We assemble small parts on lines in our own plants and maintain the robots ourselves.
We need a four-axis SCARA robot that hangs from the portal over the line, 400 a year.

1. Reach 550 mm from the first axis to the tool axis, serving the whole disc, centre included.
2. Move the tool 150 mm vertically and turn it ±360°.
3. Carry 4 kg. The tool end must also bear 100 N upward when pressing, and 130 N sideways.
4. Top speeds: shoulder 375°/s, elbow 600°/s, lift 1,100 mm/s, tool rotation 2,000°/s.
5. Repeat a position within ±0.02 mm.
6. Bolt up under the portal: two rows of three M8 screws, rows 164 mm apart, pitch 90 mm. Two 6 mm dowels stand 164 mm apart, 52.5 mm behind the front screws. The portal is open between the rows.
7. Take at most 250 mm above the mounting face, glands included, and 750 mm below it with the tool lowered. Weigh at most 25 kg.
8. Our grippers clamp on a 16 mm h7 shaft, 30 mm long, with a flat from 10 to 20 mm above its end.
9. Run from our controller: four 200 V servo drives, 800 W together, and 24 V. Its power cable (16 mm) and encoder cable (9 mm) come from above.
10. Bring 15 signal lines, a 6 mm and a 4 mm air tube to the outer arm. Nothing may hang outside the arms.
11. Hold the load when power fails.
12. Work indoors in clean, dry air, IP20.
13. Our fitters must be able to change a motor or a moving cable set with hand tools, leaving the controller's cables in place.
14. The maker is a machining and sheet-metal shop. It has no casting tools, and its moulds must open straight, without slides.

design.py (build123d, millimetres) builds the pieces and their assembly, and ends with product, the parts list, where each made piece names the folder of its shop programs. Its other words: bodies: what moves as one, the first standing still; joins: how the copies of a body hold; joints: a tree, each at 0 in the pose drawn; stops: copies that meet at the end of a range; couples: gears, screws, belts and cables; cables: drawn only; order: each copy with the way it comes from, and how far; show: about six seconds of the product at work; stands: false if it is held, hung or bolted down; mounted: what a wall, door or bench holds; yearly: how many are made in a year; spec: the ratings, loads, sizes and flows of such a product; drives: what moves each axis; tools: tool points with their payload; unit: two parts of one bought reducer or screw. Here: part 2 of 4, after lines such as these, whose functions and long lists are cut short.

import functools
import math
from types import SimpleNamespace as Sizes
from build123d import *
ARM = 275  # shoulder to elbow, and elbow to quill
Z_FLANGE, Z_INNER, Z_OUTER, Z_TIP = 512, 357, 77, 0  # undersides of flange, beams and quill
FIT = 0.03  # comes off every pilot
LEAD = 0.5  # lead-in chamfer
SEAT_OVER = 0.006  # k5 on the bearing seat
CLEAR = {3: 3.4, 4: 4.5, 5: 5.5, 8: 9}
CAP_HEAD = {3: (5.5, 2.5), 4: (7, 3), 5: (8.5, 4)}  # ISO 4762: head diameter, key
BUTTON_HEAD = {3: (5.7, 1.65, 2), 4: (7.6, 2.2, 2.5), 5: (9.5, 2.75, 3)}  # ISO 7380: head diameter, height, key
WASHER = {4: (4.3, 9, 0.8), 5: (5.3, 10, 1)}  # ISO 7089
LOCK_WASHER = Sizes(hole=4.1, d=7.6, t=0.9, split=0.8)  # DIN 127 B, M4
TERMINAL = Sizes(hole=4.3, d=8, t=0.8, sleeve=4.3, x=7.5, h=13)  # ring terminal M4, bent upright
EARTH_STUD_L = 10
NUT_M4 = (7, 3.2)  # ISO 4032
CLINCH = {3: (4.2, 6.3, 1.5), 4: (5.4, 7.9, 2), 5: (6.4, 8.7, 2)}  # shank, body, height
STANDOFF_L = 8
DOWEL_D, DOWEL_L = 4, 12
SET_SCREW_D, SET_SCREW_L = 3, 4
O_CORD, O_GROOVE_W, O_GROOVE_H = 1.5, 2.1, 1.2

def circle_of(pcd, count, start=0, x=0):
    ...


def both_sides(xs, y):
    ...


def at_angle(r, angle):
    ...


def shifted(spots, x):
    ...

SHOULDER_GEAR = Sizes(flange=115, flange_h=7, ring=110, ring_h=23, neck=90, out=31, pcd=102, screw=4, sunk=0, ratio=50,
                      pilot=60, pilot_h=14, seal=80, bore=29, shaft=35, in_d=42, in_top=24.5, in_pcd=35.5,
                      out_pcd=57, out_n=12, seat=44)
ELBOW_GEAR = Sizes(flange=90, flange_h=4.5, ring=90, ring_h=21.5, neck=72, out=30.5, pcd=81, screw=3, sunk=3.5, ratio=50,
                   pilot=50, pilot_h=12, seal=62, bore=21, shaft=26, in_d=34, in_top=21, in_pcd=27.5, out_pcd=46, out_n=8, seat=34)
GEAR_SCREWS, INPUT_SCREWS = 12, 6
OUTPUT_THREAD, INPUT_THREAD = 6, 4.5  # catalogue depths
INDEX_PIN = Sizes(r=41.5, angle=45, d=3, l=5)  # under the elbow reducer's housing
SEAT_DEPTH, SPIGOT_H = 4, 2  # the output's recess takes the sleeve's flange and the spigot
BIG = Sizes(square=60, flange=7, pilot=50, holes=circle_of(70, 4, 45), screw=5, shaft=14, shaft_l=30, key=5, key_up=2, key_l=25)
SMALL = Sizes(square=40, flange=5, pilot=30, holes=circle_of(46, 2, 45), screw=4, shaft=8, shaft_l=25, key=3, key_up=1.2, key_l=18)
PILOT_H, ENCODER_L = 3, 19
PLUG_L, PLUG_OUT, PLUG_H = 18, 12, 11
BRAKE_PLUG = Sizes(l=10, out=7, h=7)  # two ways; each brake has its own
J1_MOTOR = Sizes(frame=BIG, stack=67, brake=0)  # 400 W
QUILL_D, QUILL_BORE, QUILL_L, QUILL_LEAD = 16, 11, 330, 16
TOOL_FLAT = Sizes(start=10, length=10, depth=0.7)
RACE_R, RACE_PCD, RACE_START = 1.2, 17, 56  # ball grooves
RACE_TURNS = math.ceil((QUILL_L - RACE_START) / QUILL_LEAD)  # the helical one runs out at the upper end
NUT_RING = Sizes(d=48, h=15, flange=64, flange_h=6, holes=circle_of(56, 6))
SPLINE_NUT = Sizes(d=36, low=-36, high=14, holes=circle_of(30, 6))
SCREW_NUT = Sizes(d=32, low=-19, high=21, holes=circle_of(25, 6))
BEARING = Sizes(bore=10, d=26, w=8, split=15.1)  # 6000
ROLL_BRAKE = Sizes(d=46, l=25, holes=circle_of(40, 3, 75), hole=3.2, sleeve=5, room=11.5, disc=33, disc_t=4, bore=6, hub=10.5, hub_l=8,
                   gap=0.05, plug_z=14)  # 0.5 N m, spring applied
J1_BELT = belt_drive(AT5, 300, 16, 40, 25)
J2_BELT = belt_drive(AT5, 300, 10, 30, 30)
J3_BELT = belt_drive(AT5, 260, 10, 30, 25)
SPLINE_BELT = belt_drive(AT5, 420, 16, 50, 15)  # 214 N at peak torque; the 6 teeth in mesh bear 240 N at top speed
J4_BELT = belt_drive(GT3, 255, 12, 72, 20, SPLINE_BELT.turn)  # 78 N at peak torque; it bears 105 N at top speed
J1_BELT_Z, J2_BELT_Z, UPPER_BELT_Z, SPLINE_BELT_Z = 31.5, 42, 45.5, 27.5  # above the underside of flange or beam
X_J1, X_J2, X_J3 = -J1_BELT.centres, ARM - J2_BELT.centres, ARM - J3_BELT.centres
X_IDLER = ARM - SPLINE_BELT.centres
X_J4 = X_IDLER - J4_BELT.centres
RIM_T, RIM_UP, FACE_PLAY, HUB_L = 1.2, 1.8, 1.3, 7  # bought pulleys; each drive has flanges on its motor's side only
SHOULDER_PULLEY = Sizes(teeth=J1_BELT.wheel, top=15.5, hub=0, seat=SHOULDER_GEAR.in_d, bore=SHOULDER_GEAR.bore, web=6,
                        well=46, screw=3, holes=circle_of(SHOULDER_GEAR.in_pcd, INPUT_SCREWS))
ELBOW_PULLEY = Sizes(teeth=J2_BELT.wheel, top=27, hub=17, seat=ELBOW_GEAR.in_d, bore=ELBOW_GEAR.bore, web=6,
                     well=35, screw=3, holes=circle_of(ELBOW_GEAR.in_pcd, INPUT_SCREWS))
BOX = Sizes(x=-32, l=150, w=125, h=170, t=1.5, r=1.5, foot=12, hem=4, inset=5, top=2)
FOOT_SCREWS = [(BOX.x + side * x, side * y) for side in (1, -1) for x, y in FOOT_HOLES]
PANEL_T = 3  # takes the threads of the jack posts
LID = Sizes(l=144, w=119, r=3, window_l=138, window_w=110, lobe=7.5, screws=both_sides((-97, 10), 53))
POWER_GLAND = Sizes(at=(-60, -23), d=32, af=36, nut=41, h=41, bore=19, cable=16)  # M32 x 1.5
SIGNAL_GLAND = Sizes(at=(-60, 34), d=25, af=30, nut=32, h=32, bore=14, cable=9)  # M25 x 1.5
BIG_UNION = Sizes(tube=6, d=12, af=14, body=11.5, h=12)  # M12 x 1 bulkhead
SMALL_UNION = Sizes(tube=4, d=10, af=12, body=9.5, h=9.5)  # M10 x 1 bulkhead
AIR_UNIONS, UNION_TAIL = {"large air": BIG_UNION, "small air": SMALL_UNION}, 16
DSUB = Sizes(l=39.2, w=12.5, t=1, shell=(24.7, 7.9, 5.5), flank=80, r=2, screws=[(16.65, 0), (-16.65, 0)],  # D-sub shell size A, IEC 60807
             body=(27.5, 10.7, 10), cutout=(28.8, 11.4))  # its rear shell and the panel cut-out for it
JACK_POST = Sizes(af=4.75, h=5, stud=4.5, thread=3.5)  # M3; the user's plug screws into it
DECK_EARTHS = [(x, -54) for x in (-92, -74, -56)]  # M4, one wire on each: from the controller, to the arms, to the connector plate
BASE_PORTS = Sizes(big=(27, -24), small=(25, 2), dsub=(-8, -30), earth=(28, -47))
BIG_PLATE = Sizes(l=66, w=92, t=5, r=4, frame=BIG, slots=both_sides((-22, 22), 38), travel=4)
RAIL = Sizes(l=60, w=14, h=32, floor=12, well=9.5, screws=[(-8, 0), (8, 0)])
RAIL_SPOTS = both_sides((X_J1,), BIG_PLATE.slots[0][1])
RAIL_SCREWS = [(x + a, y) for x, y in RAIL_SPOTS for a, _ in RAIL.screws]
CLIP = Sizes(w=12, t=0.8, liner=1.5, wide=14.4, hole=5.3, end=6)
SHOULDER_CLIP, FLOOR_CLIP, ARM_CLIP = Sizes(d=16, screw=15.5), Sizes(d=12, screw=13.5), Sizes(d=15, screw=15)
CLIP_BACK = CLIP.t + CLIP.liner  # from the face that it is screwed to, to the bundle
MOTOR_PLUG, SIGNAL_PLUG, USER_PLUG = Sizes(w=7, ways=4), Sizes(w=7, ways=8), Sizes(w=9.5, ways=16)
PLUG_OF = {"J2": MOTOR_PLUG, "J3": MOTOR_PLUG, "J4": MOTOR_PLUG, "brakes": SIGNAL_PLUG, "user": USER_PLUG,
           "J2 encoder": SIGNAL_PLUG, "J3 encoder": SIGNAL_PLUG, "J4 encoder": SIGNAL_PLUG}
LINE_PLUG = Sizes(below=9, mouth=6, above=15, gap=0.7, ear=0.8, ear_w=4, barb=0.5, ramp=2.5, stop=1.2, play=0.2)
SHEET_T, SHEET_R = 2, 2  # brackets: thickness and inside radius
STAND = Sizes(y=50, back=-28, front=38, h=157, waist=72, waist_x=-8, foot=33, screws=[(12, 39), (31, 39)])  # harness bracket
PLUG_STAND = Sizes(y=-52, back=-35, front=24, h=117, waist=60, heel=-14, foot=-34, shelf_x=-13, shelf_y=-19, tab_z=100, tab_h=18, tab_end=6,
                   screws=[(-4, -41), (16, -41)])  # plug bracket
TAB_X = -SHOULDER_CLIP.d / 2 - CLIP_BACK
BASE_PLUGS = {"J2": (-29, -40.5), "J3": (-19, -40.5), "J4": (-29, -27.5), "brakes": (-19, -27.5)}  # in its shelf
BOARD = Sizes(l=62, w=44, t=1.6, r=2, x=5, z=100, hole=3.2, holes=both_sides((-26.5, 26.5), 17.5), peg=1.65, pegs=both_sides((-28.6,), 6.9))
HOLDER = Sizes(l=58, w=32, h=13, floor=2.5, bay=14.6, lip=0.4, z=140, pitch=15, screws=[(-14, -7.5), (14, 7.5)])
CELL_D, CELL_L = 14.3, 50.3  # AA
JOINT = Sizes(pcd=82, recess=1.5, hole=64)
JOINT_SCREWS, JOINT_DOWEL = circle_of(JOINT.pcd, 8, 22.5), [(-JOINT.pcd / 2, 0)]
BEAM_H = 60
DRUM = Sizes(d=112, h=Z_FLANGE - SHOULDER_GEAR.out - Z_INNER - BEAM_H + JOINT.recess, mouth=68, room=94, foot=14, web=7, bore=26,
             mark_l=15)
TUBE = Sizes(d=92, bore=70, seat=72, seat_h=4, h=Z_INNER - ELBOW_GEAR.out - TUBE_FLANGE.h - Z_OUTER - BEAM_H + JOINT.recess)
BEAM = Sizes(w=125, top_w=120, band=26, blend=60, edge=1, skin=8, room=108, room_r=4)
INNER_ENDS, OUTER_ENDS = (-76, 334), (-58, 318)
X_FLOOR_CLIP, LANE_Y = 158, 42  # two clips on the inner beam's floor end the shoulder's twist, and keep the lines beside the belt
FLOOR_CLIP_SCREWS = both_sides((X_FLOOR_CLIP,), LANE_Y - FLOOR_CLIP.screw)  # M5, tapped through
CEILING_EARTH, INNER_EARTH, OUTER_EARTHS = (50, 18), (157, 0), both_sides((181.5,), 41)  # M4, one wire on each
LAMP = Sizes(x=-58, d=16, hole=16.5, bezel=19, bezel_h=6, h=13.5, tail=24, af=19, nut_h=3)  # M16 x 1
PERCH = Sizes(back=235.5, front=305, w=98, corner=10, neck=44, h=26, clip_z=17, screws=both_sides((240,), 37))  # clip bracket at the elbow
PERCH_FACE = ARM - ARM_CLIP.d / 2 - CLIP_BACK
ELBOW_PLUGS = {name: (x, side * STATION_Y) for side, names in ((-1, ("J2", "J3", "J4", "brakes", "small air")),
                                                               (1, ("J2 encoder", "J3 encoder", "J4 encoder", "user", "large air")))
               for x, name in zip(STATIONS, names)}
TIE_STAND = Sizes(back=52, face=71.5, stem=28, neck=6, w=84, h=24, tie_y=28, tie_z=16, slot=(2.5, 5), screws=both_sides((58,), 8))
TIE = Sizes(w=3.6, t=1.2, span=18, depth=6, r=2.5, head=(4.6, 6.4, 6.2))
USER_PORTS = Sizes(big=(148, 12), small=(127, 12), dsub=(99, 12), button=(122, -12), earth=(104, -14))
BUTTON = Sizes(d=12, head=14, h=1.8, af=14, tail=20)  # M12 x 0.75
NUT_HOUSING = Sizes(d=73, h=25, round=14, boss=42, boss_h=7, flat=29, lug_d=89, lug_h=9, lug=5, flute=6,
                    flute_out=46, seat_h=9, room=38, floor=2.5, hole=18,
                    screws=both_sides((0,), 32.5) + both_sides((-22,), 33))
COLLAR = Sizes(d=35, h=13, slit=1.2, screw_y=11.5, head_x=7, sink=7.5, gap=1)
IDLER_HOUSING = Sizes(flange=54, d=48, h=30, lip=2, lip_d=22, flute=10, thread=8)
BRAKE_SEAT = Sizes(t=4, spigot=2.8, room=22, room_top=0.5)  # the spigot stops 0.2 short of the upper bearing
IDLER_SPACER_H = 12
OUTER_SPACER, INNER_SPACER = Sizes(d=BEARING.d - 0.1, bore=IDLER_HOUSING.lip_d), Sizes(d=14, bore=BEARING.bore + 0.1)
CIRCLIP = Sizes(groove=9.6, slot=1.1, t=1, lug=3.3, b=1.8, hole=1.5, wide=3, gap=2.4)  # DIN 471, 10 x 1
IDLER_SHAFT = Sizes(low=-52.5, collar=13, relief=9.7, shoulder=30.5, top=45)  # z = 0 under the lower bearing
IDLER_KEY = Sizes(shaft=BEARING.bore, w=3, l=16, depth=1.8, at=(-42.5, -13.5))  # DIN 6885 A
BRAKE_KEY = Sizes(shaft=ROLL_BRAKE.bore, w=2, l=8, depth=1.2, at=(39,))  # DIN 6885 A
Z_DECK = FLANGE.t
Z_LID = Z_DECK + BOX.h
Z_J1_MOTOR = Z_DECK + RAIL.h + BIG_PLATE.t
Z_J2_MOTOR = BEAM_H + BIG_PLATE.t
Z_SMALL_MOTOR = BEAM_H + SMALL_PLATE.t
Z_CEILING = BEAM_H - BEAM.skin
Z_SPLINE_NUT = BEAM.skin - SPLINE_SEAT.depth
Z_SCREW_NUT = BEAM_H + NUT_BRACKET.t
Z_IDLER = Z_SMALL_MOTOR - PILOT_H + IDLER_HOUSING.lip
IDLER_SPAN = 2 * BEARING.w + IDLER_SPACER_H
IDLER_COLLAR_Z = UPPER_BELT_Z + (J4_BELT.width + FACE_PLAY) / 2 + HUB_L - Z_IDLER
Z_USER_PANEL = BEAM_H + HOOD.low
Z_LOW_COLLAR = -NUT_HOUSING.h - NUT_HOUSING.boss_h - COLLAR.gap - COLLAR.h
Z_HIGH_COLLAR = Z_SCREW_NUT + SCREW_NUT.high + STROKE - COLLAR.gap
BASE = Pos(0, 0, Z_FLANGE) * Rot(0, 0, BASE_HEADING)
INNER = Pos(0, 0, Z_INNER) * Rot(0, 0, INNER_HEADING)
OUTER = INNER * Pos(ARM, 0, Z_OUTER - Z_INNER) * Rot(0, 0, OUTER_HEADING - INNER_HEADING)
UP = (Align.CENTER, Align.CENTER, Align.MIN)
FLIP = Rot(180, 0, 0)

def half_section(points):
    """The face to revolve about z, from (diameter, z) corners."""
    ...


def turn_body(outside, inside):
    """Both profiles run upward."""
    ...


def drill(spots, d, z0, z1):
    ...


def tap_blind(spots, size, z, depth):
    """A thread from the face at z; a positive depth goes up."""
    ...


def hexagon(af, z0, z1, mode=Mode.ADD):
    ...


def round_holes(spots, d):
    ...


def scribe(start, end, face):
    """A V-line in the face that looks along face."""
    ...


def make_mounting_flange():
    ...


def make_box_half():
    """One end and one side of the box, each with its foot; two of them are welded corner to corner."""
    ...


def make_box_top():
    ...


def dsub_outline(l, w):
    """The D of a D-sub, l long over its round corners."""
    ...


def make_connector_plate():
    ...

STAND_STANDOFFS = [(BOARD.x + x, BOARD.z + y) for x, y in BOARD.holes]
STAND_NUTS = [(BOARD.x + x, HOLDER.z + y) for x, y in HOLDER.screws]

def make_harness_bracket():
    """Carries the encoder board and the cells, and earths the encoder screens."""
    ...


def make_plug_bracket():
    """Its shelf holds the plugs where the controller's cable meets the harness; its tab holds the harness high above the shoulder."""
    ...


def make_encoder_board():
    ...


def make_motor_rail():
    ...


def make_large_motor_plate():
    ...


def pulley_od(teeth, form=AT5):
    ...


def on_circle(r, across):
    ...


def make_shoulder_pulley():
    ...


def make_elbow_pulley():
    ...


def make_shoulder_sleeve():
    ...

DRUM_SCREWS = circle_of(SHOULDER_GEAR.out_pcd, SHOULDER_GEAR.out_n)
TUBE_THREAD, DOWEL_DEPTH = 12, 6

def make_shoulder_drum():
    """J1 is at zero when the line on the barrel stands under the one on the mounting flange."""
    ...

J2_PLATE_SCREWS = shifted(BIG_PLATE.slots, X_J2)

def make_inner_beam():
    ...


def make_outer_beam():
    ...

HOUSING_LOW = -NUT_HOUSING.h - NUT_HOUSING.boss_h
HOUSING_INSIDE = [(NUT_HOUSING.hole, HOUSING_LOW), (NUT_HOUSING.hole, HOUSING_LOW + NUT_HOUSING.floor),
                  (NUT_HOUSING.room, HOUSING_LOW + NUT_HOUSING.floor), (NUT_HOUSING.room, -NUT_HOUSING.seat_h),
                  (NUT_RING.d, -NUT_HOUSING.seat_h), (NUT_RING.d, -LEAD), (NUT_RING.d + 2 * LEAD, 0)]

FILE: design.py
def nut_housing_outline():
    h = NUT_HOUSING
    with BuildSketch(mode=Mode.PRIVATE) as outline:
        Circle(h.d / 2)
        with Locations(*h.screws[2:]):
            Circle(h.lug - 0.3)
        fillet([v for v in outline.vertices() if v.X < 0 and abs(math.hypot(v.X, v.Y) - h.d / 2) < 0.01], 5.5)
        with Locations((h.flat, 0)):
            Rectangle(h.d, h.d, align=(Align.MIN, Align.CENTER), mode=Mode.SUBTRACT)
    return outline.sketch


def make_nut_housing():
    """Shrouds the spline nut and is the quill's upper stop. The line on its flat is the zero mark of J4."""
    h = NUT_HOUSING
    with BuildPart() as housing:
        with BuildSketch(Plane.XZ) as bowl:
            outside = [(h.boss, HOUSING_LOW), (h.boss, -h.h), (h.d, -h.h), (h.d, -h.lug_h), (h.lug_d, -h.lug_h), (h.lug_d, 0)]
            Polygon(*[(d / 2, z) for d, z in outside + HOUSING_INSIDE[::-1]], align=None)
            fillet(bowl.vertices().sort_by_distance((h.d / 2, -h.h, 0))[0], h.round)
        revolve(axis=Axis.Z)
        extrude(nut_housing_outline(), -HOUSING_LOW, dir=(0, 0, -1), mode=Mode.INTERSECT)
        with BuildSketch(Plane.XY.offset(HOUSING_LOW)):
            for spot in h.screws[:2]:
                SlotArc(Edge.make_line(spot, Vector(spot).normalized() * h.flute_out), h.flute)
        extrude(amount=-HOUSING_LOW - h.lug_h, dir=(0, 0, 1), mode=Mode.SUBTRACT)
        drill(h.screws, CLEAR[3], -h.lug_h, 0)
        scribe((h.flat, 0, 0), (h.flat, 0, -h.h), (1, 0, 0))
    return housing.part


COLLAR_OUTSIDE = [(COLLAR.d - 2 * LEAD, 0), (COLLAR.d, LEAD), (COLLAR.d, COLLAR.h - LEAD), (COLLAR.d - 2 * LEAD, COLLAR.h)]
COLLAR_INSIDE = [(QUILL_D + 2 * LEAD, 0), (QUILL_D, LEAD), (QUILL_D, COLLAR.h - LEAD), (QUILL_D + 2 * LEAD, COLLAR.h)]
COLLAR_SCREW = Location((COLLAR.head_x, COLLAR.screw_y, COLLAR.h / 2), (0, 90, 0))


def make_stop_collar():
    with BuildPart() as collar:
        turn_body(COLLAR_OUTSIDE, COLLAR_INSIDE)
        with Locations(COLLAR_SCREW):
            drill([(0, 0)], COLLAR.sink, 0, COLLAR.d)
            drill([(0, 0)], CLEAR[4], -COLLAR.head_x, 0)
            drill([(0, 0)], 4, -COLLAR.d, 0)
        Box(COLLAR.slit, COLLAR.d, COLLAR.h, align=(Align.CENTER, Align.MIN, Align.MIN), mode=Mode.SUBTRACT)
    return collar.part


# ================================================================ J4 idler; its housing has the face of a 40 mm servo
IDLER_SEAT = IDLER_HOUSING.lip - PILOT_H
IDLER_HOUSING_OUTSIDE = [(SMALL.pilot - FIT - 2 * LEAD, -PILOT_H), (SMALL.pilot - FIT, LEAD - PILOT_H), (SMALL.pilot - FIT, 0), (IDLER_HOUSING.flange, 0),
                         (IDLER_HOUSING.flange, SMALL.flange), (IDLER_HOUSING.d, SMALL.flange), (IDLER_HOUSING.d, IDLER_HOUSING.h - LEAD),
                         (IDLER_HOUSING.d - 2 * LEAD, IDLER_HOUSING.h)]
IDLER_HOUSING_INSIDE = [(IDLER_HOUSING.lip_d, -PILOT_H), (IDLER_HOUSING.lip_d, IDLER_SEAT), (BEARING.d, IDLER_SEAT),
                        (BEARING.d, IDLER_HOUSING.h - LEAD), (BEARING.d + 2 * LEAD, IDLER_HOUSING.h)]
BRAKE_SEAT_OUTSIDE = [(BEARING.d - FIT - LEAD, -BRAKE_SEAT.spigot), (BEARING.d - FIT, LEAD / 2 - BRAKE_SEAT.spigot), (BEARING.d - FIT, 0),
                      (IDLER_HOUSING.d, 0), (IDLER_HOUSING.d, BRAKE_SEAT.t - LEAD), (IDLER_HOUSING.d - 2 * LEAD, BRAKE_SEAT.t)]
BRAKE_SEAT_INSIDE = [(BRAKE_SEAT.room, -BRAKE_SEAT.spigot), (BRAKE_SEAT.room, BRAKE_SEAT.room_top),
                     (ROLL_BRAKE.room, BRAKE_SEAT.room_top), (ROLL_BRAKE.room, BRAKE_SEAT.t)]
IDLER_SHAFT_OUTSIDE = [(BEARING.bore - FIT - 2 * LEAD, IDLER_SHAFT.low), (BEARING.bore - FIT, IDLER_SHAFT.low + LEAD), (BEARING.bore - FIT, IDLER_COLLAR_Z),
                       (IDLER_SHAFT.collar, IDLER_COLLAR_Z), (IDLER_SHAFT.collar, 0), (BEARING.bore + SEAT_OVER, 0),
                       (BEARING.bore + SEAT_OVER, IDLER_SHAFT.shoulder - LEAD), (BEARING.bore - 2 * LEAD, IDLER_SHAFT.shoulder)]
BRAKE_STUB = [(ROLL_BRAKE.bore - FIT, IDLER_SHAFT.shoulder), (ROLL_BRAKE.bore - FIT, IDLER_SHAFT.top - LEAD),
              (ROLL_BRAKE.bore - FIT - 2 * LEAD, IDLER_SHAFT.top)]


def make_idler_housing():
    h = IDLER_HOUSING
    with BuildPart() as housing:
        turn_body(IDLER_HOUSING_OUTSIDE, IDLER_HOUSING_INSIDE)
        with BuildSketch(Plane.XY.offset(SMALL.flange)):  # flutes for the driver
            for spot in SMALL.holes:
                SlotArc(Edge.make_line(spot, Vector(spot).normalized() * h.flange / 2), h.flute)
        extrude(amount=h.h, dir=(0, 0, 1), mode=Mode.SUBTRACT)
        drill(SMALL.holes, CLEAR[4], 0, SMALL.flange)
        tap_blind(ROLL_BRAKE.holes, 3, h.h, -h.thread)
    return housing.part


def make_brake_seat():
    """Shuts the bearings in, and is the steel face that the brake's disc rubs on."""
    with BuildPart() as seat:
        turn_body(BRAKE_SEAT_OUTSIDE, BRAKE_SEAT_INSIDE)
        drill(ROLL_BRAKE.holes, CLEAR[3], 0, BRAKE_SEAT.t)
    return seat.part


def idler_spacer(s):
    """One stands between the outer rings and one between the inner rings, so that no pressing force goes through the balls."""
    with BuildPart() as spacer:
        Cylinder(s.d / 2, IDLER_SPACER_H, align=UP)
        Hole(s.bore / 2)
    return spacer.part


def make_bearing_spacer():
    return idler_spacer(OUTER_SPACER)


def make_shaft_spacer():
    return idler_spacer(INNER_SPACER)


def keyway(key, z):
    return Plane.YZ.offset(key.shaft / 2 - key.depth) * Pos(0, z) * SlotOverall(key.l, key.w, rotation=90, mode=Mode.PRIVATE)


KEYWAYS = [(key, keyway(key, z)) for key in (IDLER_KEY, BRAKE_KEY) for z in key.at]


CIRCLIP_GROOVE = (CIRCLIP.groove, IDLER_SPAN, IDLER_SPAN + CIRCLIP.slot)
SEAT_RELIEF = (IDLER_SHAFT.relief, BEARING.w + 1, IDLER_SPAN - BEARING.w - 1)


def make_idler_shaft():
    """Its bearings are pressed on by their inner rings, on the bench; it is relieved between their seats."""
    with BuildPart() as shaft:
        turn_body(IDLER_SHAFT_OUTSIDE + BRAKE_STUB, [(0, IDLER_SHAFT.low), (0, IDLER_SHAFT.top)])
        for d, low, high in (CIRCLIP_GROOVE, SEAT_RELIEF):
            revolve(half_section([(d, low), (IDLER_SHAFT.collar, low), (IDLER_SHAFT.collar, high), (d, high)]), Axis.Z, mode=Mode.SUBTRACT)
        for key, outline in KEYWAYS:
            extrude(outline, key.w, dir=(1, 0, 0), mode=Mode.SUBTRACT)
    return shaft.part


# ================================================================ Bought units
RUN = 0.3  # drawn gap, on the diameter, between the parts of a bought unit


def roller_race(d, z):
    return [(d, z - 3), (d + 6, z), (d, z + 3)]


def make_gear_housing(g):
    """Flexspline flange and outer ring of the crossed-roller bearing."""
    seam = [(g.flange, -g.flange_h + 0.4), (g.flange - 0.8, -g.flange_h), (g.ring, -g.flange_h - 0.4 * (g.ring == g.flange))][::-1]
    outside = [(g.ring - 1, -g.ring_h), (g.ring, 0.5 - g.ring_h), *seam, (g.flange, 0), (g.seal + 2 * O_GROOVE_W, 0),
               (g.seal + 2 * O_GROOVE_W, -O_GROOVE_H), (g.seal, -O_GROOVE_H), (g.seal, 0),
               (g.pilot - FIT, 0), (g.pilot - FIT, g.pilot_h - LEAD), (g.pilot - FIT - 2 * LEAD, g.pilot_h)]
    inside = [(g.neck + RUN, -g.ring_h), *roller_race(g.neck - 2 + RUN, -12), (g.neck - 2 + RUN, -5), (g.shaft + RUN, -5), (g.shaft + RUN, g.pilot_h)]
    inside[1:1] = [(g.neck + RUN, -17), (g.neck - 2 + RUN, -17)]
    with BuildPart() as housing:
        turn_body(outside, inside)
        drill(circle_of(g.pcd, GEAR_SCREWS), CLEAR[g.screw], -g.ring_h, 0)
        if g.sunk:
            drill(circle_of(g.pcd, GEAR_SCREWS), CAP_HEAD[g.screw][0] + 0.5, -g.ring_h, g.sunk - g.ring_h)
            with Locations(Pos(*at_angle(INDEX_PIN.r, INDEX_PIN.angle), -g.ring_h) * FLIP):
                Cylinder(INDEX_PIN.d / 2, INDEX_PIN.l, align=UP)
    return housing.part


def make_gear_output(g):
    """Circular spline and inner ring of the crossed-roller bearing."""
    cam = 0.7 * g.neck + RUN
    outside = [(g.neck - 1, -g.out), (g.neck, 0.5 - g.out), (g.neck, -17.2), (g.neck - 2, -17.2), *roller_race(g.neck - 2, -12), (g.neck - 2, -5.2)]
    inside = [(g.seat, -g.out), (g.seat, SEAT_DEPTH - g.out), (g.shaft + RUN, SEAT_DEPTH - g.out), (g.shaft + RUN, -17), (cam, -17), (cam, -5.2)]
    with BuildPart() as output:
        turn_body(outside, inside)
        drill(circle_of(g.out_pcd, g.out_n), 4, -g.out, OUTPUT_THREAD - g.out)
    return output.part


def make_gear_input(g):
    """Hollow shaft with the wave generator."""
    low, cam = SEAT_DEPTH + 0.5 - g.out, 0.7 * g.neck
    outside = [(g.shaft, low), (g.shaft, -16.8), (cam, -16.8), (cam, -6), (g.shaft, -6), (g.shaft, g.pilot_h + 0.2),
               (g.in_d - FIT, g.pilot_h + 0.2), (g.in_d - FIT, g.in_top - 0.3), (g.in_d - FIT - 0.6, g.in_top)]
    with BuildPart() as shaft:
        turn_body(outside, [(g.bore, low), (g.bore, g.in_top)])
        drill(circle_of(g.in_pcd, INPUT_SCREWS), 3, g.in_top - INPUT_THREAD, g.in_top)
    return shaft.part


def make_o_ring(bore_d):
    with BuildPart() as ring:
        Torus((bore_d + O_CORD) / 2, O_CORD / 2)
    return ring.part


def servo_block(f, z0, z1, room, room_from, room_to):
    """A length of the square case, relieved at the corners for the screws."""
    with BuildSketch(mode=Mode.PRIVATE) as section:
        Rectangle(f.square, f.square)
        chamfer(section.vertices(), f.square / 8)
        round_holes(circle_of(2 * math.hypot(*f.holes[0]), 4, 45), CAP_HEAD[f.screw][0] + 2)
    extrude(Pos(0, 0, z0) * section.sketch, z1 - z0, dir=(0, 0, 1))
    drill([(0, 0)], room, room_from, room_to)


def plug_heights(m):
    return m.stack - PLUG_H / 2 - 3, m.stack + m.brake + ENCODER_L / 2


def servo_plug(f, z):
    with Locations((0, -(f.square + PLUG_OUT) / 2, z)):
        Box(PLUG_L, PLUG_OUT, PLUG_H)


def brake_plug(width, z):
    with Locations((0, -width / 2, z)):
        Box(BRAKE_PLUG.l, 2 * BRAKE_PLUG.out, BRAKE_PLUG.h)


def make_servo_stator(m):
    f = m.frame
    with BuildPart() as stator:
        with BuildSketch():
            RectangleRounded(f.square, f.square, 3)
            round_holes(f.holes, CLEAR[f.screw])
        extrude(amount=f.flange)
        with Locations((0, 0, -PILOT_H)):
            Cylinder((f.pilot - FIT) / 2, PILOT_H, align=UP)
        servo_block(f, f.flange, m.stack, f.square / 2 + 2 * RUN, 11.8, m.stack - 7.8)
        servo_plug(f, plug_heights(m)[0])
        drill([(0, 0)], f.shaft + RUN / 2, -PILOT_H, m.stack)
    return stator.part


def make_servo_brake(m):
    with BuildPart() as brake:
        brake_plug(m.frame.square, m.stack + m.brake / 2)
        servo_block(m.frame, m.stack, m.stack + m.brake, 0.7 * m.frame.square + 2 * RUN, m.stack + 5.8, m.stack + 10.2)
        drill([(0, 0)], m.frame.shaft + RUN, m.stack, m.stack + m.brake)
    return brake.part


def make_servo_encoder(m):
    z = m.stack + m.brake
    with BuildPart() as encoder:
        servo_block(m.frame, z, z + ENCODER_L, 0.7 * m.frame.square, z, z + ENCODER_L - 7)
        servo_plug(m.frame, plug_heights(m)[1])
    return encoder.part


def make_servo_rotor(m):
    """Keyed shaft with magnets, brake disc and code disc."""
    f, z = m.frame, m.stack + m.brake
    discs = [(f.square / 2, 12, m.stack - 8), (0.6 * f.square, z + 6, z + 8)] + [(0.7 * f.square, m.stack + 6, m.stack + 10)] * bool(m.brake)
    with BuildPart() as rotor:
        turn_body([(f.shaft - 1, -f.shaft_l), (f.shaft - 0.01, 0.5 - f.shaft_l), (f.shaft - 0.01, z + 8)], [(0, -f.shaft_l), (0, z + 8)])
        for d, low, high in discs:
            with Locations((0, 0, low)):
                Cylinder(d / 2, high - low, align=UP)
        with BuildSketch(Plane.YZ):
            with Locations((0, 1 + f.key_l / 2 - f.shaft_l)):
                SlotOverall(f.key_l, f.key, rotation=90)
        extrude(amount=f.shaft / 2 + f.key_up)
    return rotor.part


def hub_screw_z(p):
    return (p.belt.width + FACE_PLAY) / 2 + RIM_T * p.flanged + HUB_L / 2


def make_keyed_pulley(p):
    """Its belt runs on z = 0; the hub is above, with the set screw over the keyway on +x."""
    form, face = p.belt.form, p.belt.width + FACE_PLAY
    r = pulley_od(p.teeth, form) / 2
    side = [on_circle(r - depth, half) for half, depth in form.tooth] + [on_circle(r + RIM_UP, form.tooth[-1][0])]
    with BuildPart() as pulley:
        with BuildSketch():
            Circle(r)
            with PolarLocations(0, p.teeth):
                Polygon(*[(x, -y) for x, y in side[::-1]], *side, align=None, mode=Mode.SUBTRACT)
        extrude(amount=face / 2, both=True)
        if p.flanged:
            with Locations((0, 0, face / 2), (0, 0, -face / 2 - RIM_T)):
                Cylinder(r + RIM_UP, RIM_T, align=UP)
        with Locations((0, 0, hub_screw_z(p))):
            Cylinder(p.hub / 2, HUB_L)
        Hole(p.shaft / 2)
        Box(p.shaft / 2 + p.key_up + 0.2, p.key + 0.02, 4 * face, align=(Align.MIN, Align.CENTER, Align.CENTER), mode=Mode.SUBTRACT)
        with Locations(Location((0, 0, hub_screw_z(p)), (0, 90, 0))):
            Cylinder(SET_SCREW_D / 2, p.hub, align=UP, mode=Mode.SUBTRACT)
    return pulley.part


def belt_point(b, s, h, u=0):
    """The point s along the pitch line, h outside it, and from there u further along the belt."""
    a, run = b.slant, b.centres * math.cos(b.slant)
    s, wrap = s % b.length, b.r2 * (math.pi - 2 * b.slant)
    if s < run:
        s += u
        x, y = (b.r1 + h) * math.sin(a) + s * math.cos(a), (b.r1 + h) * math.cos(a) - s * math.sin(a)
    elif s < run + wrap:
        t = math.pi / 2 - a - (s - run) / b.r2 - u / (b.r2 + h)
        x, y = b.centres + (b.r2 + h) * math.cos(t), (b.r2 + h) * math.sin(t)
    elif s < 2 * run + wrap:
        s += u - run - wrap
        x, y = b.centres + (b.r2 + h) * math.sin(a) - s * math.cos(a), -(b.r2 + h) * math.cos(a) - s * math.sin(a)
    else:
        t = a - math.pi / 2 - (s - 2 * run - wrap) / b.r1 - u / (b.r1 + h)
        x, y = (b.r1 + h) * math.cos(t), (b.r1 + h) * math.sin(t)
    return -x, -y


def make_belt(b):
    form, run = b.form, b.centres * math.cos(b.slant)
    tooth = [(-u, depth) for u, depth in form.tooth[::-1]] + form.tooth
    inside = [belt_point(b, b.first + k * form.pitch, -form.land - depth, u) for k in range(b.length // form.pitch) for u, depth in tooth]
    (x1, y1), (x2, y2) = belt_point(b, 0, form.back), belt_point(b, run, form.back)
    with BuildPart() as belt:
        with BuildLine() as back:
            Line((x1, y1), (x2, y2))
            ThreePointArc((x2, y2), (-b.centres - b.r2 - form.back, 0), (x2, -y2))
            Line((x2, -y2), (x1, -y1))
            ThreePointArc((x1, -y1), (b.r1 + form.back, 0), (x1, y1))
        extrude(Pos(0, 0, -b.width / 2) * Face(back.wire(), [Wire.make_polygon([(x, y, 0) for x, y in inside])]), b.width, dir=(0, 0, 1))
    return belt.part


def make_quill():
    """Hollow shaft with three straight ball grooves and one helical one; the tool clamps on its lower end."""
    path = Helix(QUILL_LEAD, QUILL_LEAD, RACE_PCD / 2, center=(0, 0, RACE_START))
    with BuildPart() as turn:
        with BuildSketch(Plane(path @ 0, z_dir=path % 0)):
            Circle(RACE_R + 0.2)
        sweep(path=path, is_frenet=True)
    with BuildPart() as quill:
        d = QUILL_D - 0.01
        turn_body([(d - 1, 0), (d, 0.5), (d, QUILL_L - 0.5), (d - 1, QUILL_L)], [(QUILL_BORE, 0), (QUILL_BORE, QUILL_L)])
        for k in range(RACE_TURNS):
            add(Pos(0, 0, k * QUILL_LEAD) * turn.part, mode=Mode.SUBTRACT)
        drill(circle_of(RACE_PCD, 3, 60), 2 * RACE_R, 0, QUILL_L)
        with Locations((QUILL_D / 2 - TOOL_FLAT.depth, 0, TOOL_FLAT.start)):
            Box(2, QUILL_D, TOOL_FLAT.length, align=(Align.MIN, Align.CENTER, Align.MIN), mode=Mode.SUBTRACT)
    return quill.part


def ball_rows(d):
    return [corner for z in (-10, 0) for corner in ((d, z - 2), (d + 4, z), (d, z + 2))]


def make_nut_ring(nut):
    """Flanged outer ring of a rotary nut, with two angular-contact rows."""
    n = NUT_RING
    with BuildPart() as ring:
        turn_body([(n.d - FIT - 1, -n.h), (n.d - FIT, 0.5 - n.h), (n.d - FIT, 0), (n.flange, 0), (n.flange, n.flange_h)],
                  [(nut.d + RUN, -n.h), *ball_rows(nut.d + RUN), (nut.d + RUN, n.flange_h)])
        drill(n.holes, CLEAR[4], 0, n.flange_h)
    return ring.part


def rotary_nut_body(nut):
    d = nut.d - FIT
    turn_body([(d, nut.low), *ball_rows(d), (d, nut.high)], [(QUILL_D + RUN / 2, nut.low), (QUILL_D + RUN / 2, nut.high)])


def make_screw_nut():
    with BuildPart() as nut:
        rotary_nut_body(SCREW_NUT)
        drill(SCREW_NUT.holes, 4, SCREW_NUT.low, SCREW_NUT.low + 8)
    return nut.part


def make_spline_nut():
    with BuildPart() as nut:
        rotary_nut_body(SPLINE_NUT)
        with Locations(*[(x, y, SPLINE_NUT.low + 5) for x, y in circle_of(RACE_PCD, 3, 60)]):  # the rows of balls
            Cylinder(RACE_R - 0.05, SPLINE_NUT.high - SPLINE_NUT.low - 10, align=UP)
        drill(SPLINE_NUT.holes, 4, SPLINE_NUT.high - 8, SPLINE_NUT.high)
    return nut.part


def make_ring(d, bore_d, h):
    """A standoff or a bearing ring."""
    with BuildPart() as ring:
        Cylinder(d / 2, h, align=UP)
        Hole(bore_d / 2)
    return ring.part


def make_washer(size):
    hole, d, t = WASHER[size]
    with BuildPart() as washer:
        Cylinder(d / 2, t, align=UP)
        Hole(hole / 2)
    return washer.part


def make_lock_washer():
    w = LOCK_WASHER
    with BuildPart() as washer:
        Cylinder(w.d / 2, w.t, align=UP)
        Hole(w.hole / 2)
        Box(w.d, w.split, w.t, align=(Align.MIN, Align.CENTER, Align.MIN), mode=Mode.SUBTRACT)
    return washer.part


def make_circlip():
    c, inner = CIRCLIP, CIRCLIP.groove / 2
    across = (c.gap + c.wide) / 2  # from the middle to a plier hole
    with BuildPart() as ring:
        with BuildSketch() as flat:
            with Locations((0, 0.2 * c.b)):
                Circle(inner + 0.8 * c.b)
            with Locations((-across, -0.6 * inner), (across, -0.6 * inner)):
                Rectangle(c.wide, inner + c.lug, align=(Align.CENTER, Align.MAX))
            Circle(inner + c.lug, mode=Mode.INTERSECT)
            Circle(inner, mode=Mode.SUBTRACT)
            Rectangle(c.gap, inner + 2 * c.lug, align=(Align.CENTER, Align.MAX), mode=Mode.SUBTRACT)
            fillet(flat.vertices(), 0.15 * c.b)
            round_holes([(side * across, -math.sqrt((inner + c.lug - c.hole) ** 2 - across**2)) for side in (-1, 1)], c.hole)
        extrude(amount=c.t)
    return ring.part


def make_key(k):
    with BuildPart() as key:
        with BuildSketch():
            SlotOverall(k.l, k.w)
        extrude(amount=k.w)
        chamfer(key.faces().filter_by(Plane.XY).edges(), 0.2)
    return key.part


def make_roll_brake():
    """Coil body and armature, on three sleeves."""
    b = ROLL_BRAKE
    with BuildPart() as brake:
        turn_body([(b.d, b.disc_t), (b.d, b.l - LEAD), (b.d - 2 * LEAD, b.l)], [(b.room, b.disc_t), (b.room, b.l)])
        with Locations(*b.holes):
            Cylinder(b.sleeve / 2, b.disc_t, align=UP)
        brake_plug(b.d, b.plug_z)
        drill(b.holes, b.hole, 0, b.l)
    return brake.part


def make_brake_disc():
    b, k = ROLL_BRAKE, BRAKE_KEY
    with BuildPart() as disc:
        turn_body([(b.disc, b.gap), (b.disc, b.disc_t - b.gap), (b.hub, b.disc_t - b.gap), (b.hub, b.hub_l)], [(b.bore, b.gap), (b.bore, b.hub_l)])
        Box(b.bore / 2 + k.w - k.depth + 0.2, k.w + 0.02, b.hub_l, align=(Align.MIN, Align.CENTER, Align.MIN), mode=Mode.SUBTRACT)
    return disc.part


def make_p_clip(c):
    """The steel band. Its legs lie on z = 0, the bundle runs along y, the screw is on +x."""
    r = c.d / 2 + CLIP_BACK
    with BuildPart() as clip:
        with BuildSketch(Plane.XZ):
            with Locations((0, r)):
                Circle(r)
            Rectangle(c.screw + CLIP.end, 2 * CLIP.t, align=(Align.MIN, Align.MIN))
            round_holes([(0, r)], c.d + 2 * CLIP.liner)
        extrude(amount=CLIP.w / 2, both=True)
        drill([(c.screw, 0)], CLIP.hole, 0, 2 * CLIP.t)
    return clip.part


def make_clip_liner(c):
    with BuildPart() as liner:
        with BuildSketch(Plane.XZ):
            with Locations((0, c.d / 2 + CLIP_BACK)):
                Circle(c.d / 2 + CLIP.liner)
                Circle(c.d / 2, mode=Mode.SUBTRACT)
        extrude(amount=CLIP.wide / 2, both=True)
    return liner.part


def make_cable_tie():
    """Drawn tight round the bracket, whose face is at x = 0, and the lines behind it."""
    t = TIE
    with BuildPart() as tie:
        with BuildSketch() as room:
            with Locations((-t.depth, 0)):
                Rectangle(t.depth + SHEET_T, t.span, align=(Align.MIN, Align.CENTER))
            fillet(room.vertices().group_by(Axis.X)[0], t.r)
            inside = room.sketch
            offset(amount=t.t)
            add(inside, mode=Mode.SUBTRACT)
        extrude(amount=t.w / 2, both=True)
        with Locations((SHEET_T, 0, 0)):
            Box(*t.head, align=(Align.MIN, Align.CENTER, Align.CENTER))
    return tie.part


def make_line_plug(p):
    """A keyed and latched pair, drawn mated. The socket snaps from below into a sheet that lies on z = 0; the plug comes off upward."""
    s = LINE_PLUG
    inner, outer, root = p.w / 2 + s.gap, p.w / 2 + s.gap + s.ear, s.stop - s.below
    with BuildPart() as plug:
        with Locations((0, 0, -s.below)):
            Box(p.w, p.w, s.below + s.mouth, align=UP)
            Box(p.w - s.ear, p.w - s.ear, s.below + s.above, align=UP)
        with BuildSketch(Plane.YZ):  # a spring ear on each side, with a stop under the sheet and a barb over it
            Polygon((0, -s.below), (outer, -s.below), (outer, -s.stop), (outer + s.stop, -s.stop), (outer + s.stop, 0), (outer, 0), (outer, SHEET_T),
                    (outer + s.barb, SHEET_T), (outer, SHEET_T + s.ramp), (inner, SHEET_T + s.ramp), (inner, root), (0, root), align=None)
            mirror(about=Plane.YZ)
        extrude(amount=s.ear_w / 2, both=True)
    return plug.part


GLAND_TAIL = 10


def make_gland(g):
    with BuildPart() as gland:
        with BuildSketch(Plane.XZ) as body:
            Polygon((0, -GLAND_TAIL), (g.d / 2, -GLAND_TAIL), (g.d / 2, 0.42 * g.h), (0.48 * g.af, 0.42 * g.h), (0.48 * g.af, g.h), (0, g.h), align=None)
            fillet(body.vertices().group_by(Axis.Y)[-1].sort_by(Axis.X)[-1], 0.22 * g.af)
        revolve(axis=Axis.Z)
        hexagon(g.af, 0, 6)
        hexagon(g.af, 0.4 * g.h, 0.76 * g.h)
        drill([(0, 0)], g.bore, -GLAND_TAIL, g.h / 2)
        drill([(0, 0)], g.bore, g.h - 1.5, g.h)
        drill([(0, 0)], g.cable, 0, g.h)  # through the sealing ring
    return gland.part


def make_nut(d, af, h):
    with BuildPart() as nut:
        hexagon(af, 0, h)
        Hole(d / 2)
    return nut.part


def make_union(u):
    """Push-in bulkhead union, with a release collar on top."""
    with BuildPart() as union:
        turn_body([(u.d, -UNION_TAIL), (u.d, 0), (u.body, 0), (u.body, u.h - 2.5), (u.tube + 2, u.h - 2.5), (u.tube + 2, u.h - 1.3),
                   (u.body, u.h - 1.3), (u.body, u.h)], [(0, -UNION_TAIL), (0, u.h)])
        hexagon(u.af, 0, 3)
        Hole(u.tube / 2 + 0.05)
    return union.part


def make_dsub():
    with BuildPart() as socket:
        with BuildSketch():
            RectangleRounded(DSUB.l, DSUB.w, 1)
            round_holes(DSUB.screws, 3.2)
        extrude(amount=DSUB.t)
        with BuildSketch(Plane.XY.offset(DSUB.t)) as shell:
            Trapezoid(*DSUB.shell[:2], DSUB.flank, rotation=180)
            fillet(shell.vertices(), DSUB.r)
        extrude(amount=DSUB.shell[2])
        with Locations((0, 0, DSUB.t + DSUB.shell[2])):
            with Locations(*[((k - 7) * 1.37, 1.4 * (-1) ** k) for k in range(15)]):
                Box(1, 1, 6, mode=Mode.SUBTRACT)
        with BuildSketch():
            add(dsub_outline(*DSUB.body[:2]))
        extrude(amount=-DSUB.body[2])
    return socket.part


def make_button():
    with BuildPart() as button:
        turn_body([(BUTTON.d, -BUTTON.tail), (BUTTON.d, 0), (BUTTON.head, 0), (BUTTON.head - 1.5, BUTTON.h - 0.4), (9, BUTTON.h - 0.4), (9, BUTTON.h)],
                  [(0, -BUTTON.tail), (0, BUTTON.h)])
    return button.part


def make_lamp():
    """The lens is above z = 0."""
    r, crown = LAMP.bezel / 2 - 0.5, 1
    with BuildPart() as lamp:
        with BuildSketch(Plane.XZ):
            with BuildLine():
                Polyline((crown, LAMP.h), (0, LAMP.h), (0, -LAMP.tail), (LAMP.d / 2, -LAMP.tail), (LAMP.d / 2, 0), (LAMP.bezel / 2, 0),
                         (LAMP.bezel / 2, LAMP.bezel_h), (r, LAMP.bezel_h))
                TangentArc((crown, LAMP.h), (r, LAMP.bezel_h), tangent=(1, 0))
            make_face()
        revolve(axis=Axis.Z)
    return lamp.part


def make_jack_post():
    p = JACK_POST
    with BuildPart() as post:
        turn_body(shank(3, p.stud), [(0, -p.stud), (0, 0)])
        hexagon(p.af, 0, p.h)
        drill([(0, 0)], 3, p.h - p.thread, p.h)
    return post.part


def make_ring_terminal():
    """The ring lies on z = 0; the sleeve stands on +x."""
    t = TERMINAL
    with BuildPart() as terminal:
        with BuildSketch():
            Circle(t.d / 2)
            Rectangle(t.x, t.sleeve - 1, align=(Align.MIN, Align.CENTER))
            Circle(t.hole / 2, mode=Mode.SUBTRACT)
        extrude(amount=t.t)
        with Locations((t.x, 0)):
            Cylinder(t.sleeve / 2, t.h, align=UP)
    return terminal.part


def make_clinch_stud():
    with BuildPart() as stud:
        turn_body([(d, -z) for d, z in shank(4, EARTH_STUD_L)[::-1]], [(0, 0), (0, EARTH_STUD_L)])
    return stud.part


def make_cell_holder():
    h = HOLDER
    with BuildPart() as tray:
        Box(h.l, h.w, h.h, align=UP)
        with Locations(*[Location((0, y, h.floor + h.bay / 2), (0, 90, 0)) for y in (h.pitch / 2, -h.pitch / 2)]):
            Cylinder(h.bay / 2, CELL_L, mode=Mode.SUBTRACT)
        with Locations((0, 0, h.floor + CELL_D / 2)):  # open above the cells, and at the sides for fingers
            Box(CELL_L, h.pitch + CELL_D - 2 * h.lip, h.h, align=UP, mode=Mode.SUBTRACT)
            Box(h.l / 2, h.w, h.h, align=UP, mode=Mode.SUBTRACT)
        drill(h.screws, 7, h.floor, h.h)
        drill(h.screws, CLEAR[3], 0, h.floor)
        with Locations(*[(x, y, h.floor - 1.9) for x, y in h.screws]):
            Cone(1.5, 3.4, 1.9, align=UP, mode=Mode.SUBTRACT)
    return tray.part


def make_cell():
    with BuildPart() as cell:
        turn_body([(CELL_D, 0), (CELL_D, CELL_L - 1.2), (5.1, CELL_L - 1.2), (5.1, CELL_L)], [(0, 0), (0, CELL_L)])
    return cell.part


def shank(d, length):
    return [(0.77 * d, -length), (d, 0.12 * d - length), (d, 0)]


@functools.cache
def make_cap_screw(d, length):
    head, key = CAP_HEAD[d]
    with BuildPart() as screw:
        turn_body(shank(d, length) + [(head, 0), (head, 0.9 * d), (0.9 * head, d)], [(0, -length), (0, d)])
        hexagon(key, 0.45 * d, d, Mode.SUBTRACT)
    return screw.part


@functools.cache
def make_button_screw(d, length):
    head, high, key = BUTTON_HEAD[d]
    with BuildPart() as screw:
        with BuildSketch(Plane.XZ):
            with BuildLine():
                Polyline((0.6 * key, high), (0, high), (0, -length), *[(a / 2, z) for a, z in shank(d, length)], (head / 2, 0), (head / 2, 0.15 * high))
                RadiusArc((head / 2, 0.15 * high), (0.6 * key, high), -0.6 * head)
            make_face()
        revolve(axis=Axis.Z)
        hexagon(key, 0.35 * high, high, Mode.SUBTRACT)
    return screw.part


def make_countersunk_screw():
    with BuildPart() as screw:
        turn_body(shank(3, 6)[:2] + [(3, -1.86), (6.72, 0)], [(0, -6), (0, 0)])
        hexagon(2, -1.1, 0, Mode.SUBTRACT)
    return screw.part


def make_tapping_screw():
    with BuildPart() as screw:
        turn_body([(0.6, -9.5), (2.9, -7.2), (2.9, 0), (5.5, 0), (5.5, 1.4), (3.6, 2.4)], [(0, -9.5), (0, 2.4)])
        with Locations((0, 0, 2.4)):
            Box(3, 0.7, 2.6, mode=Mode.SUBTRACT)
            Box(0.7, 3, 2.6, mode=Mode.SUBTRACT)
    return screw.part


def make_set_screw():
    with BuildPart() as screw:
        turn_body(shank(SET_SCREW_D, SET_SCREW_L), [(0, -SET_SCREW_L), (0, 0)])
        hexagon(1.5, -1.5, 0, Mode.SUBTRACT)
    return screw.part


def make_dowel(d, length):
    with BuildPart() as pin:
        Cylinder(d / 2, length, align=UP)
        chamfer(pin.edges().filter_by(GeomType.CIRCLE), 0.1 * d)
    return pin.part


def make_clinch_nut(d):
    shank_d, body, high = CLINCH[d]
    with BuildPart() as nut:
        turn_body([(shank_d, -0.9), (shank_d, 0), (body, 0), (body, high)], [(d, -0.9), (d, high)])
    return nut.part


# ================================================================ Where things stand
def places(frame, spots, z, down=False):
    return [frame * Pos(x, y, z) * (FLIP if down else Rot()) for x, y in spots]


def copies(shape, *groups):
    return [place * shape for group in groups for place in group]


ELBOW = INNER * Pos(ARM, 0, 0)
WRIST = OUTER * Pos(ARM, 0, 0)
SHOULDER_OUTPUT = INNER * Pos(0, 0, Z_FLANGE - Z_INNER)
ELBOW_OUTPUT = OUTER * Pos(0, 0, Z_INNER - Z_OUTER)
SEAT = Pos(0, 0, BEAM_H - JOINT.recess)
DRUM_AT, TUBE_AT = INNER * SEAT, OUTER * SEAT
TUBE_FLANGE_AT = TUBE_AT * Pos(0, 0, TUBE.h)
J1_AT, J2_AT = BASE * Pos(X_J1, 0, Z_J1_MOTOR), INNER * Pos(X_J2, 0, Z_J2_MOTOR)
J2_CASE = J2_AT * Rot(0, 0, 90)  # its plugs face the elbow
J3_AT, J4_AT, IDLER_AT = (OUTER * Pos(x, 0, Z_SMALL_MOTOR) for x in (X_J3, X_J4, X_IDLER))
J1_SHAFT, J2_SHAFT = J1_AT * Rot(0, 0, J1_BELT.turn), J2_AT * Rot(0, 0, J2_BELT.turn)

J3_SHAFT, J4_SHAFT = J3_AT * Rot(0, 0, J3_BELT.turn), J4_AT * Rot(0, 0, J4_BELT.turn)
IDLER = OUTER * Pos(X_IDLER, 0, Z_IDLER) * Rot(0, 0, SPLINE_BELT.turn)
IDLER_BEARINGS = [IDLER, IDLER * Pos(0, 0, IDLER_SPAN - BEARING.w)]
SPLINE_AT, SCREW_AT = WRIST * Pos(0, 0, Z_SPLINE_NUT), WRIST * Pos(0, 0, Z_SCREW_NUT)
SHOULDER_PULLEY_AT, ELBOW_PULLEY_AT = BASE * Pos(0, 0, SHOULDER_GEAR.in_top), ELBOW * Pos(0, 0, ELBOW_GEAR.in_top)
SPLINE_PULLEY_AT, SCREW_PULLEY_AT = SPLINE_AT * Pos(0, 0, SPLINE_NUT.high), SCREW_AT * Pos(0, 0, SCREW_NUT.low) * FLIP
COLLARS = [WRIST * Pos(0, 0, z) for z in (Z_LOW_COLLAR, Z_HIGH_COLLAR)]
DECK = BASE * Pos(0, 0, Z_DECK)
LID_AT, PANEL_AT = BASE * Pos(0, 0, Z_LID + PANEL_T), OUTER * Pos(0, 0, Z_USER_PANEL + PANEL_T)
PANELS = [(LID_AT, BASE_PORTS), (PANEL_AT, USER_PORTS)]
STAND_BACK = DECK * Plane((0, STAND.y + SHEET_T, 0), (1, 0, 0), (0, -1, 0)).location
BOARD_AT = STAND_BACK * Pos(BOARD.x, BOARD.z, STANDOFF_L)
HOLDER_AT = STAND_BACK * Pos(BOARD.x, HOLDER.z, SHEET_T)
SHELF_AT, PERCH_AT = DECK * Pos(0, 0, PLUG_STAND.h - SHEET_T), INNER * Pos(0, 0, BEAM_H)
BASE_CLIP = DECK * Plane((TAB_X, 0, PLUG_STAND.tab_z), (0, -1, 0), (1, 0, 0)).location
ELBOW_CLIP = PERCH_AT * Plane((PERCH_FACE, 0, PERCH.clip_z), (0, 1, 0), (1, 0, 0)).location
FLOOR_CLIPS = [INNER * Pos(X_FLOOR_CLIP, side * LANE_Y, BEAM.skin) * Rot(0, 0, -90 * side) for side in (1, -1)]
CLIP_SCREWS = [BASE_CLIP * Pos(SHOULDER_CLIP.screw, 0, 0), ELBOW_CLIP * Pos(ARM_CLIP.screw, 0, 0)]
TIES = places(OUTER, both_sides((TIE_STAND.face,), TIE_STAND.tie_y), BEAM_H + TIE_STAND.tie_z)
BRAKE_SEAT_AT = IDLER_AT * Pos(0, 0, IDLER_HOUSING.h)
ROLL_BRAKE_AT = BRAKE_SEAT_AT * Pos(0, 0, BRAKE_SEAT.t)
UNDER_PANEL = Pos(0, 0, -PANEL_T) * FLIP
# Where the air unions stand, and the thickness of the sheet there
BULKHEADS = [(panel, ports.big, ports.small, PANEL_T) for panel, ports in PANELS] + [
    (PERCH_AT * Pos(0, 0, SHEET_T), ELBOW_PLUGS["large air"], ELBOW_PLUGS["small air"], SHEET_T)]
# Earth points, each with z away from its bare metal: three on the flange, two on each beam, one on each panel
EARTH_RINGS = [*places(DECK, DECK_EARTHS, 0), INNER * Pos(*CEILING_EARTH, Z_CEILING) * FLIP, INNER * Pos(*INNER_EARTH, BEAM_H) * Rot(0, 0, -90),
               *[OUTER * Pos(x, y, BEAM_H) * Rot(0, 0, math.copysign(90, -y)) for x, y in OUTER_EARTHS],
               LID_AT * Pos(*BASE_PORTS.earth) * UNDER_PANEL * Rot(0, 0, -90), PANEL_AT * Pos(*USER_PORTS.earth) * UNDER_PANEL * Rot(0, 0, 180)]
CEILING = len(DECK_EARTHS)  # this one has a plain washer too, so that its screw ends short of the drum
EARTH_WASHERS = [ring * Pos(0, 0, TERMINAL.t + WASHER[4][2] * (k == CEILING)) for k, ring in enumerate(EARTH_RINGS)]
*EARTH_SCREWS, LID_EARTH_AT, PANEL_EARTH_AT = (washer * Pos(0, 0, LOCK_WASHER.t) for washer in EARTH_WASHERS)
CAPS = [link * Plane((end, 0, BEAM_H / 2), (0, 1, 0), (way, 0, 0)).location for link, ends in ((INNER, INNER_ENDS), (OUTER, OUTER_ENDS))
        for end, way in zip(ends, (-1, 1))]


def keyed_pulley(at, belt, teeth, seat, hub, flanged=True):
    return Sizes(at=at, belt=belt, teeth=teeth, shaft=seat.shaft, key=seat.key, key_up=seat.key_up, hub=hub, flanged=flanged)


IDLER_END = Sizes(shaft=BEARING.bore, key=IDLER_KEY.w, key_up=IDLER_KEY.w - IDLER_KEY.depth)
PULLEYS = {"J1": keyed_pulley(J1_SHAFT * Pos(0, 0, J1_BELT_Z - Z_J1_MOTOR), J1_BELT, J1_BELT.pinion, BIG, 27),
           "J2": keyed_pulley(J2_SHAFT * Pos(0, 0, J2_BELT_Z - Z_J2_MOTOR), J2_BELT, J2_BELT.pinion, BIG, 27),
           "J3": keyed_pulley(J3_SHAFT * Pos(0, 0, UPPER_BELT_Z - Z_SMALL_MOTOR), J3_BELT, J3_BELT.pinion, SMALL, 20),
           "J4": keyed_pulley(J4_SHAFT * Pos(0, 0, UPPER_BELT_Z - Z_SMALL_MOTOR), J4_BELT, J4_BELT.pinion, SMALL, 19),
           "wheel": keyed_pulley(IDLER * Pos(0, 0, UPPER_BELT_Z - Z_IDLER), J4_BELT, J4_BELT.wheel, IDLER_END, 22, flanged=False),
           "pinion": keyed_pulley(IDLER * Pos(0, 0, SPLINE_BELT_Z - Z_IDLER) * FLIP, SPLINE_BELT, SPLINE_BELT.pinion, IDLER_END, 21)}


def keyed(key):
    return [IDLER * Pos(key.shaft / 2 - key.depth, 0, z) * Rot(0, 90, 0) for z in key.at]


def bought_pulley(name):
    return PULLEYS[name].at * make_keyed_pulley(PULLEYS[name])


def line_plugs(p):
    """The plugs of one kind: those in the base first, then those at the elbow."""
    return copies(make_line_plug(p), *[places(bracket, [spot for line, spot in plugs.items() if PLUG_OF.get(line) is p], 0)
                                       for bracket, plugs in ((SHELF_AT, BASE_PLUGS), (PERCH_AT, ELBOW_PLUGS))])


if __name__ == "__main__":
    cap, button = make_cap_screw, make_button_screw
    set_screws = [p.at * Location((p.shaft / 2 + p.key_up + SET_SCREW_L, 0, hub_screw_z(p)), (0, 90, 0)) for p in PULLEYS.values()]
    big_slots = [(BASE, shifted(BIG_PLATE.slots, X_J1), Z_J1_MOTOR), (INNER, J2_PLATE_SCREWS, Z_J2_MOTOR)]
    input_screws = places(SHOULDER_PULLEY_AT, SHOULDER_PULLEY.holes, SHOULDER_PULLEY.web) + places(ELBOW_PULLEY_AT, ELBOW_PULLEY.holes, ELBOW_PULLEY.web)
    bays = [HOLDER_AT * Location((-CELL_L / 2, y, HOLDER.floor + CELL_D / 2), (0, 90, 0)) for y in (HOLDER.pitch / 2, -HOLDER.pitch / 2)]
    assembly = Compound(children=[
        BASE * make_mounting_flange(),  # Mounting flange-1
        *copies(make_box_half(), [DECK * Pos(BOX.x, 0, 0) * Rot(0, 0, turn) for turn in (0, 180)]),  # Box half
        BASE * Pos(0, 0, Z_LID - BOX.top) * make_box_top(),  # Box top-1
        *copies(button(4, 8), places(DECK, FOOT_SCREWS, BOX.t)),  # Box screw
        *copies(make_clinch_nut(4), places(BASE, LID.screws, Z_LID - BOX.top, True)),  # Clinch nut M4
        *copies(make_clinch_nut(5), [screw * Pos(0, 0, -SHEET_T) * FLIP for screw in CLIP_SCREWS]),  # Clinch nut M5
        BASE * Pos(0, 0, Z_LID) * make_connector_plate(),  # Connector plate-1
        *copies(button(4, 8), places(LID_AT, LID.screws, 0)),  # Connector plate screw
        LID_AT * Pos(*POWER_GLAND.at) * make_gland(POWER_GLAND),  # Power gland-1
        LID_AT * Pos(*POWER_GLAND.at) * UNDER_PANEL * make_nut(POWER_GLAND.d, POWER_GLAND.nut, 6),  # Power gland nut-1
        LID_AT * Pos(*SIGNAL_GLAND.at) * make_gland(SIGNAL_GLAND),  # Encoder gland-1
        LID_AT * Pos(*SIGNAL_GLAND.at) * UNDER_PANEL * make_nut(SIGNAL_GLAND.d, SIGNAL_GLAND.nut, 6),  # Encoder gland nut-1
        *copies(make_union(BIG_UNION), [sheet * Pos(*big) for sheet, big, _, t in BULKHEADS]),  # Large air union
        *copies(make_nut(BIG_UNION.d, BIG_UNION.af, 4), [sheet * Pos(*big, -t) * FLIP for sheet, big, _, t in BULKHEADS]),  # Large union nut
        *copies(make_union(SMALL_UNION), [sheet * Pos(*small) for sheet, _, small, t in BULKHEADS]),  # Small air union
        *copies(make_nut(SMALL_UNION.d, SMALL_UNION.af, 4), [sheet * Pos(*small, -t) * FLIP for sheet, _, small, t in BULKHEADS]),  # Small union nut
        *copies(make_dsub(), [panel * Pos(*ports.dsub) for panel, ports in PANELS]),  # User socket
        *copies(make_jack_post(), *[places(panel * Pos(*ports.dsub), DSUB.screws, DSUB.t) for panel, ports in PANELS]),  # Jack post
        *copies(make_ring_terminal(), EARTH_RINGS),  # Earth terminal
        EARTH_RINGS[CEILING] * Pos(0, 0, TERMINAL.t) * make_washer(4),  # Earth plain washer-1
        *copies(make_lock_washer(), EARTH_WASHERS),  # Earth washer
        *copies(cap(4, 8), EARTH_SCREWS),  # Earth screw
        LID_EARTH_AT * cap(4, 12),  # Earth stud-1
        PANEL_AT * Pos(*USER_PORTS.earth) * FLIP * make_clinch_stud(),  # Panel stud-1
        *copies(make_nut(4, *NUT_M4), [LID_AT * Pos(*BASE_PORTS.earth), PANEL_EARTH_AT]),  # Earth nut
        DECK * make_harness_bracket(),  # Harness bracket-1
        DECK * make_plug_bracket(),  # Plug bracket-1
        *copies(button(4, 8), places(DECK, STAND.screws + PLUG_STAND.screws, SHEET_T), places(PERCH_AT, PERCH.screws, SHEET_T),
                places(OUTER, TIE_STAND.screws, BEAM_H + SHEET_T)),  # Bracket screw
        *copies(make_ring(CLINCH[3][0], 3, STANDOFF_L), places(STAND_BACK, STAND_STANDOFFS, 0)),  # Board standoff
        BOARD_AT * make_encoder_board(),  # Encoder board-1
        *copies(button(3, 6), places(BOARD_AT, BOARD.holes, BOARD.t)),  # Board screw
        *copies(make_clinch_nut(3), places(STAND_BACK, STAND_NUTS, 0, True)),  # Clinch nut M3
        HOLDER_AT * make_cell_holder(),  # Cell holder-1
        *copies(make_countersunk_screw(), places(HOLDER_AT, HOLDER.screws, HOLDER.floor - 0.04)),  # Holder screw
        *copies(make_cell(), bays),  # Backup cell
        BASE_CLIP * make_p_clip(SHOULDER_CLIP),  # Shoulder cable clip-1
        BASE_CLIP * make_clip_liner(SHOULDER_CLIP),  # Shoulder clip liner-1
        *copies(make_p_clip(FLOOR_CLIP), FLOOR_CLIPS),  # Beam cable clip
        *copies(make_clip_liner(FLOOR_CLIP), FLOOR_CLIPS),  # Beam clip liner
        ELBOW_CLIP * make_p_clip(ARM_CLIP),  # Elbow cable clip-1
        ELBOW_CLIP * make_clip_liner(ARM_CLIP),  # Elbow clip liner-1
        *copies(button(5, 8), [screw * Pos(0, 0, 2 * CLIP.t) for screw in CLIP_SCREWS]),  # Clip screw
        *copies(button(5, 8), places(INNER, FLOOR_CLIP_SCREWS, BEAM.skin + 2 * CLIP.t)),  # Beam clip screw
        *line_plugs(MOTOR_PLUG),  # Motor line plug
        *line_plugs(SIGNAL_PLUG),  # Signal line plug
        *line_plugs(USER_PLUG),  # User line plug

        BASE * make_gear_housing(SHOULDER_GEAR),  # Shoulder reducer housing-1
        SHOULDER_OUTPUT * make_gear_output(SHOULDER_GEAR),  # Shoulder reducer output-1
        BASE * make_gear_input(SHOULDER_GEAR),  # Shoulder wave generator-1
        BASE * Pos(0, 0, O_CORD / 2 - O_GROOVE_H) * make_o_ring(SHOULDER_GEAR.seal),  # Shoulder seal-1
        *copies(cap(4, 35), places(BASE, circle_of(SHOULDER_GEAR.pcd, GEAR_SCREWS), -SHOULDER_GEAR.ring_h, True)),  # Shoulder reducer screw
        SHOULDER_PULLEY_AT * make_shoulder_pulley(),  # Shoulder pulley-1
        ELBOW_PULLEY_AT * make_elbow_pulley(),  # Elbow pulley-1
        *copies(cap(3, 10), input_screws),  # Input pulley screw
        *copies(make_motor_rail(), places(DECK, RAIL_SPOTS, 0)),  # Motor rail
        *copies(cap(5, 20), places(DECK, RAIL_SCREWS, RAIL.floor)),  # Rail screw
        *copies(make_large_motor_plate(), [motor * Pos(0, 0, -BIG_PLATE.t) for motor in (J1_AT, J2_AT)]),  # Large motor plate
        *copies(make_washer(5), *[places(*group) for group in big_slots]),  # Large plate washer
        *copies(cap(5, 16), *[places(link, spots, z + WASHER[5][2]) for link, spots, z in big_slots]),  # Large plate screw
        *copies(cap(5, 12), *[places(motor, BIG.holes, BIG.flange) for motor in (J1_AT, J2_AT)]),  # Large motor screw
        J1_AT * make_servo_stator(J1_MOTOR),  # Shoulder motor-1
        J1_AT * make_servo_encoder(J1_MOTOR),  # Shoulder encoder-1
        J1_SHAFT * make_servo_rotor(J1_MOTOR),  # Shoulder rotor-1
        bought_pulley("J1"),  # Shoulder motor pulley-1
        BASE * Pos(0, 0, J1_BELT_Z) * make_belt(J1_BELT),  # Shoulder belt-1
        *copies(make_set_screw(), set_screws),  # Pulley set screw
        SHOULDER_OUTPUT * Pos(0, 0, SPIGOT_H - SHOULDER_GEAR.out) * make_shoulder_sleeve(),  # Shoulder sleeve-1
        DRUM_AT * make_shoulder_drum(),  # Shoulder drum-1
        *copies(cap(4, 12), places(DRUM_AT, DRUM_SCREWS, DRUM.h - DRUM.web, True)),  # Drum screw

        INNER * make_inner_beam(),  # Inner beam-1
        OUTER * make_outer_beam(),  # Outer beam-1
        *copies(make_dowel(DOWEL_D, DOWEL_L), *[places(seat, JOINT_DOWEL, DOWEL_DEPTH - DOWEL_L) for seat in (DRUM_AT, TUBE_AT)]),  # Beam dowel
        *copies(make_washer(5), *[places(link, JOINT_SCREWS, Z_CEILING, True) for link in (INNER, OUTER)]),  # Beam washer
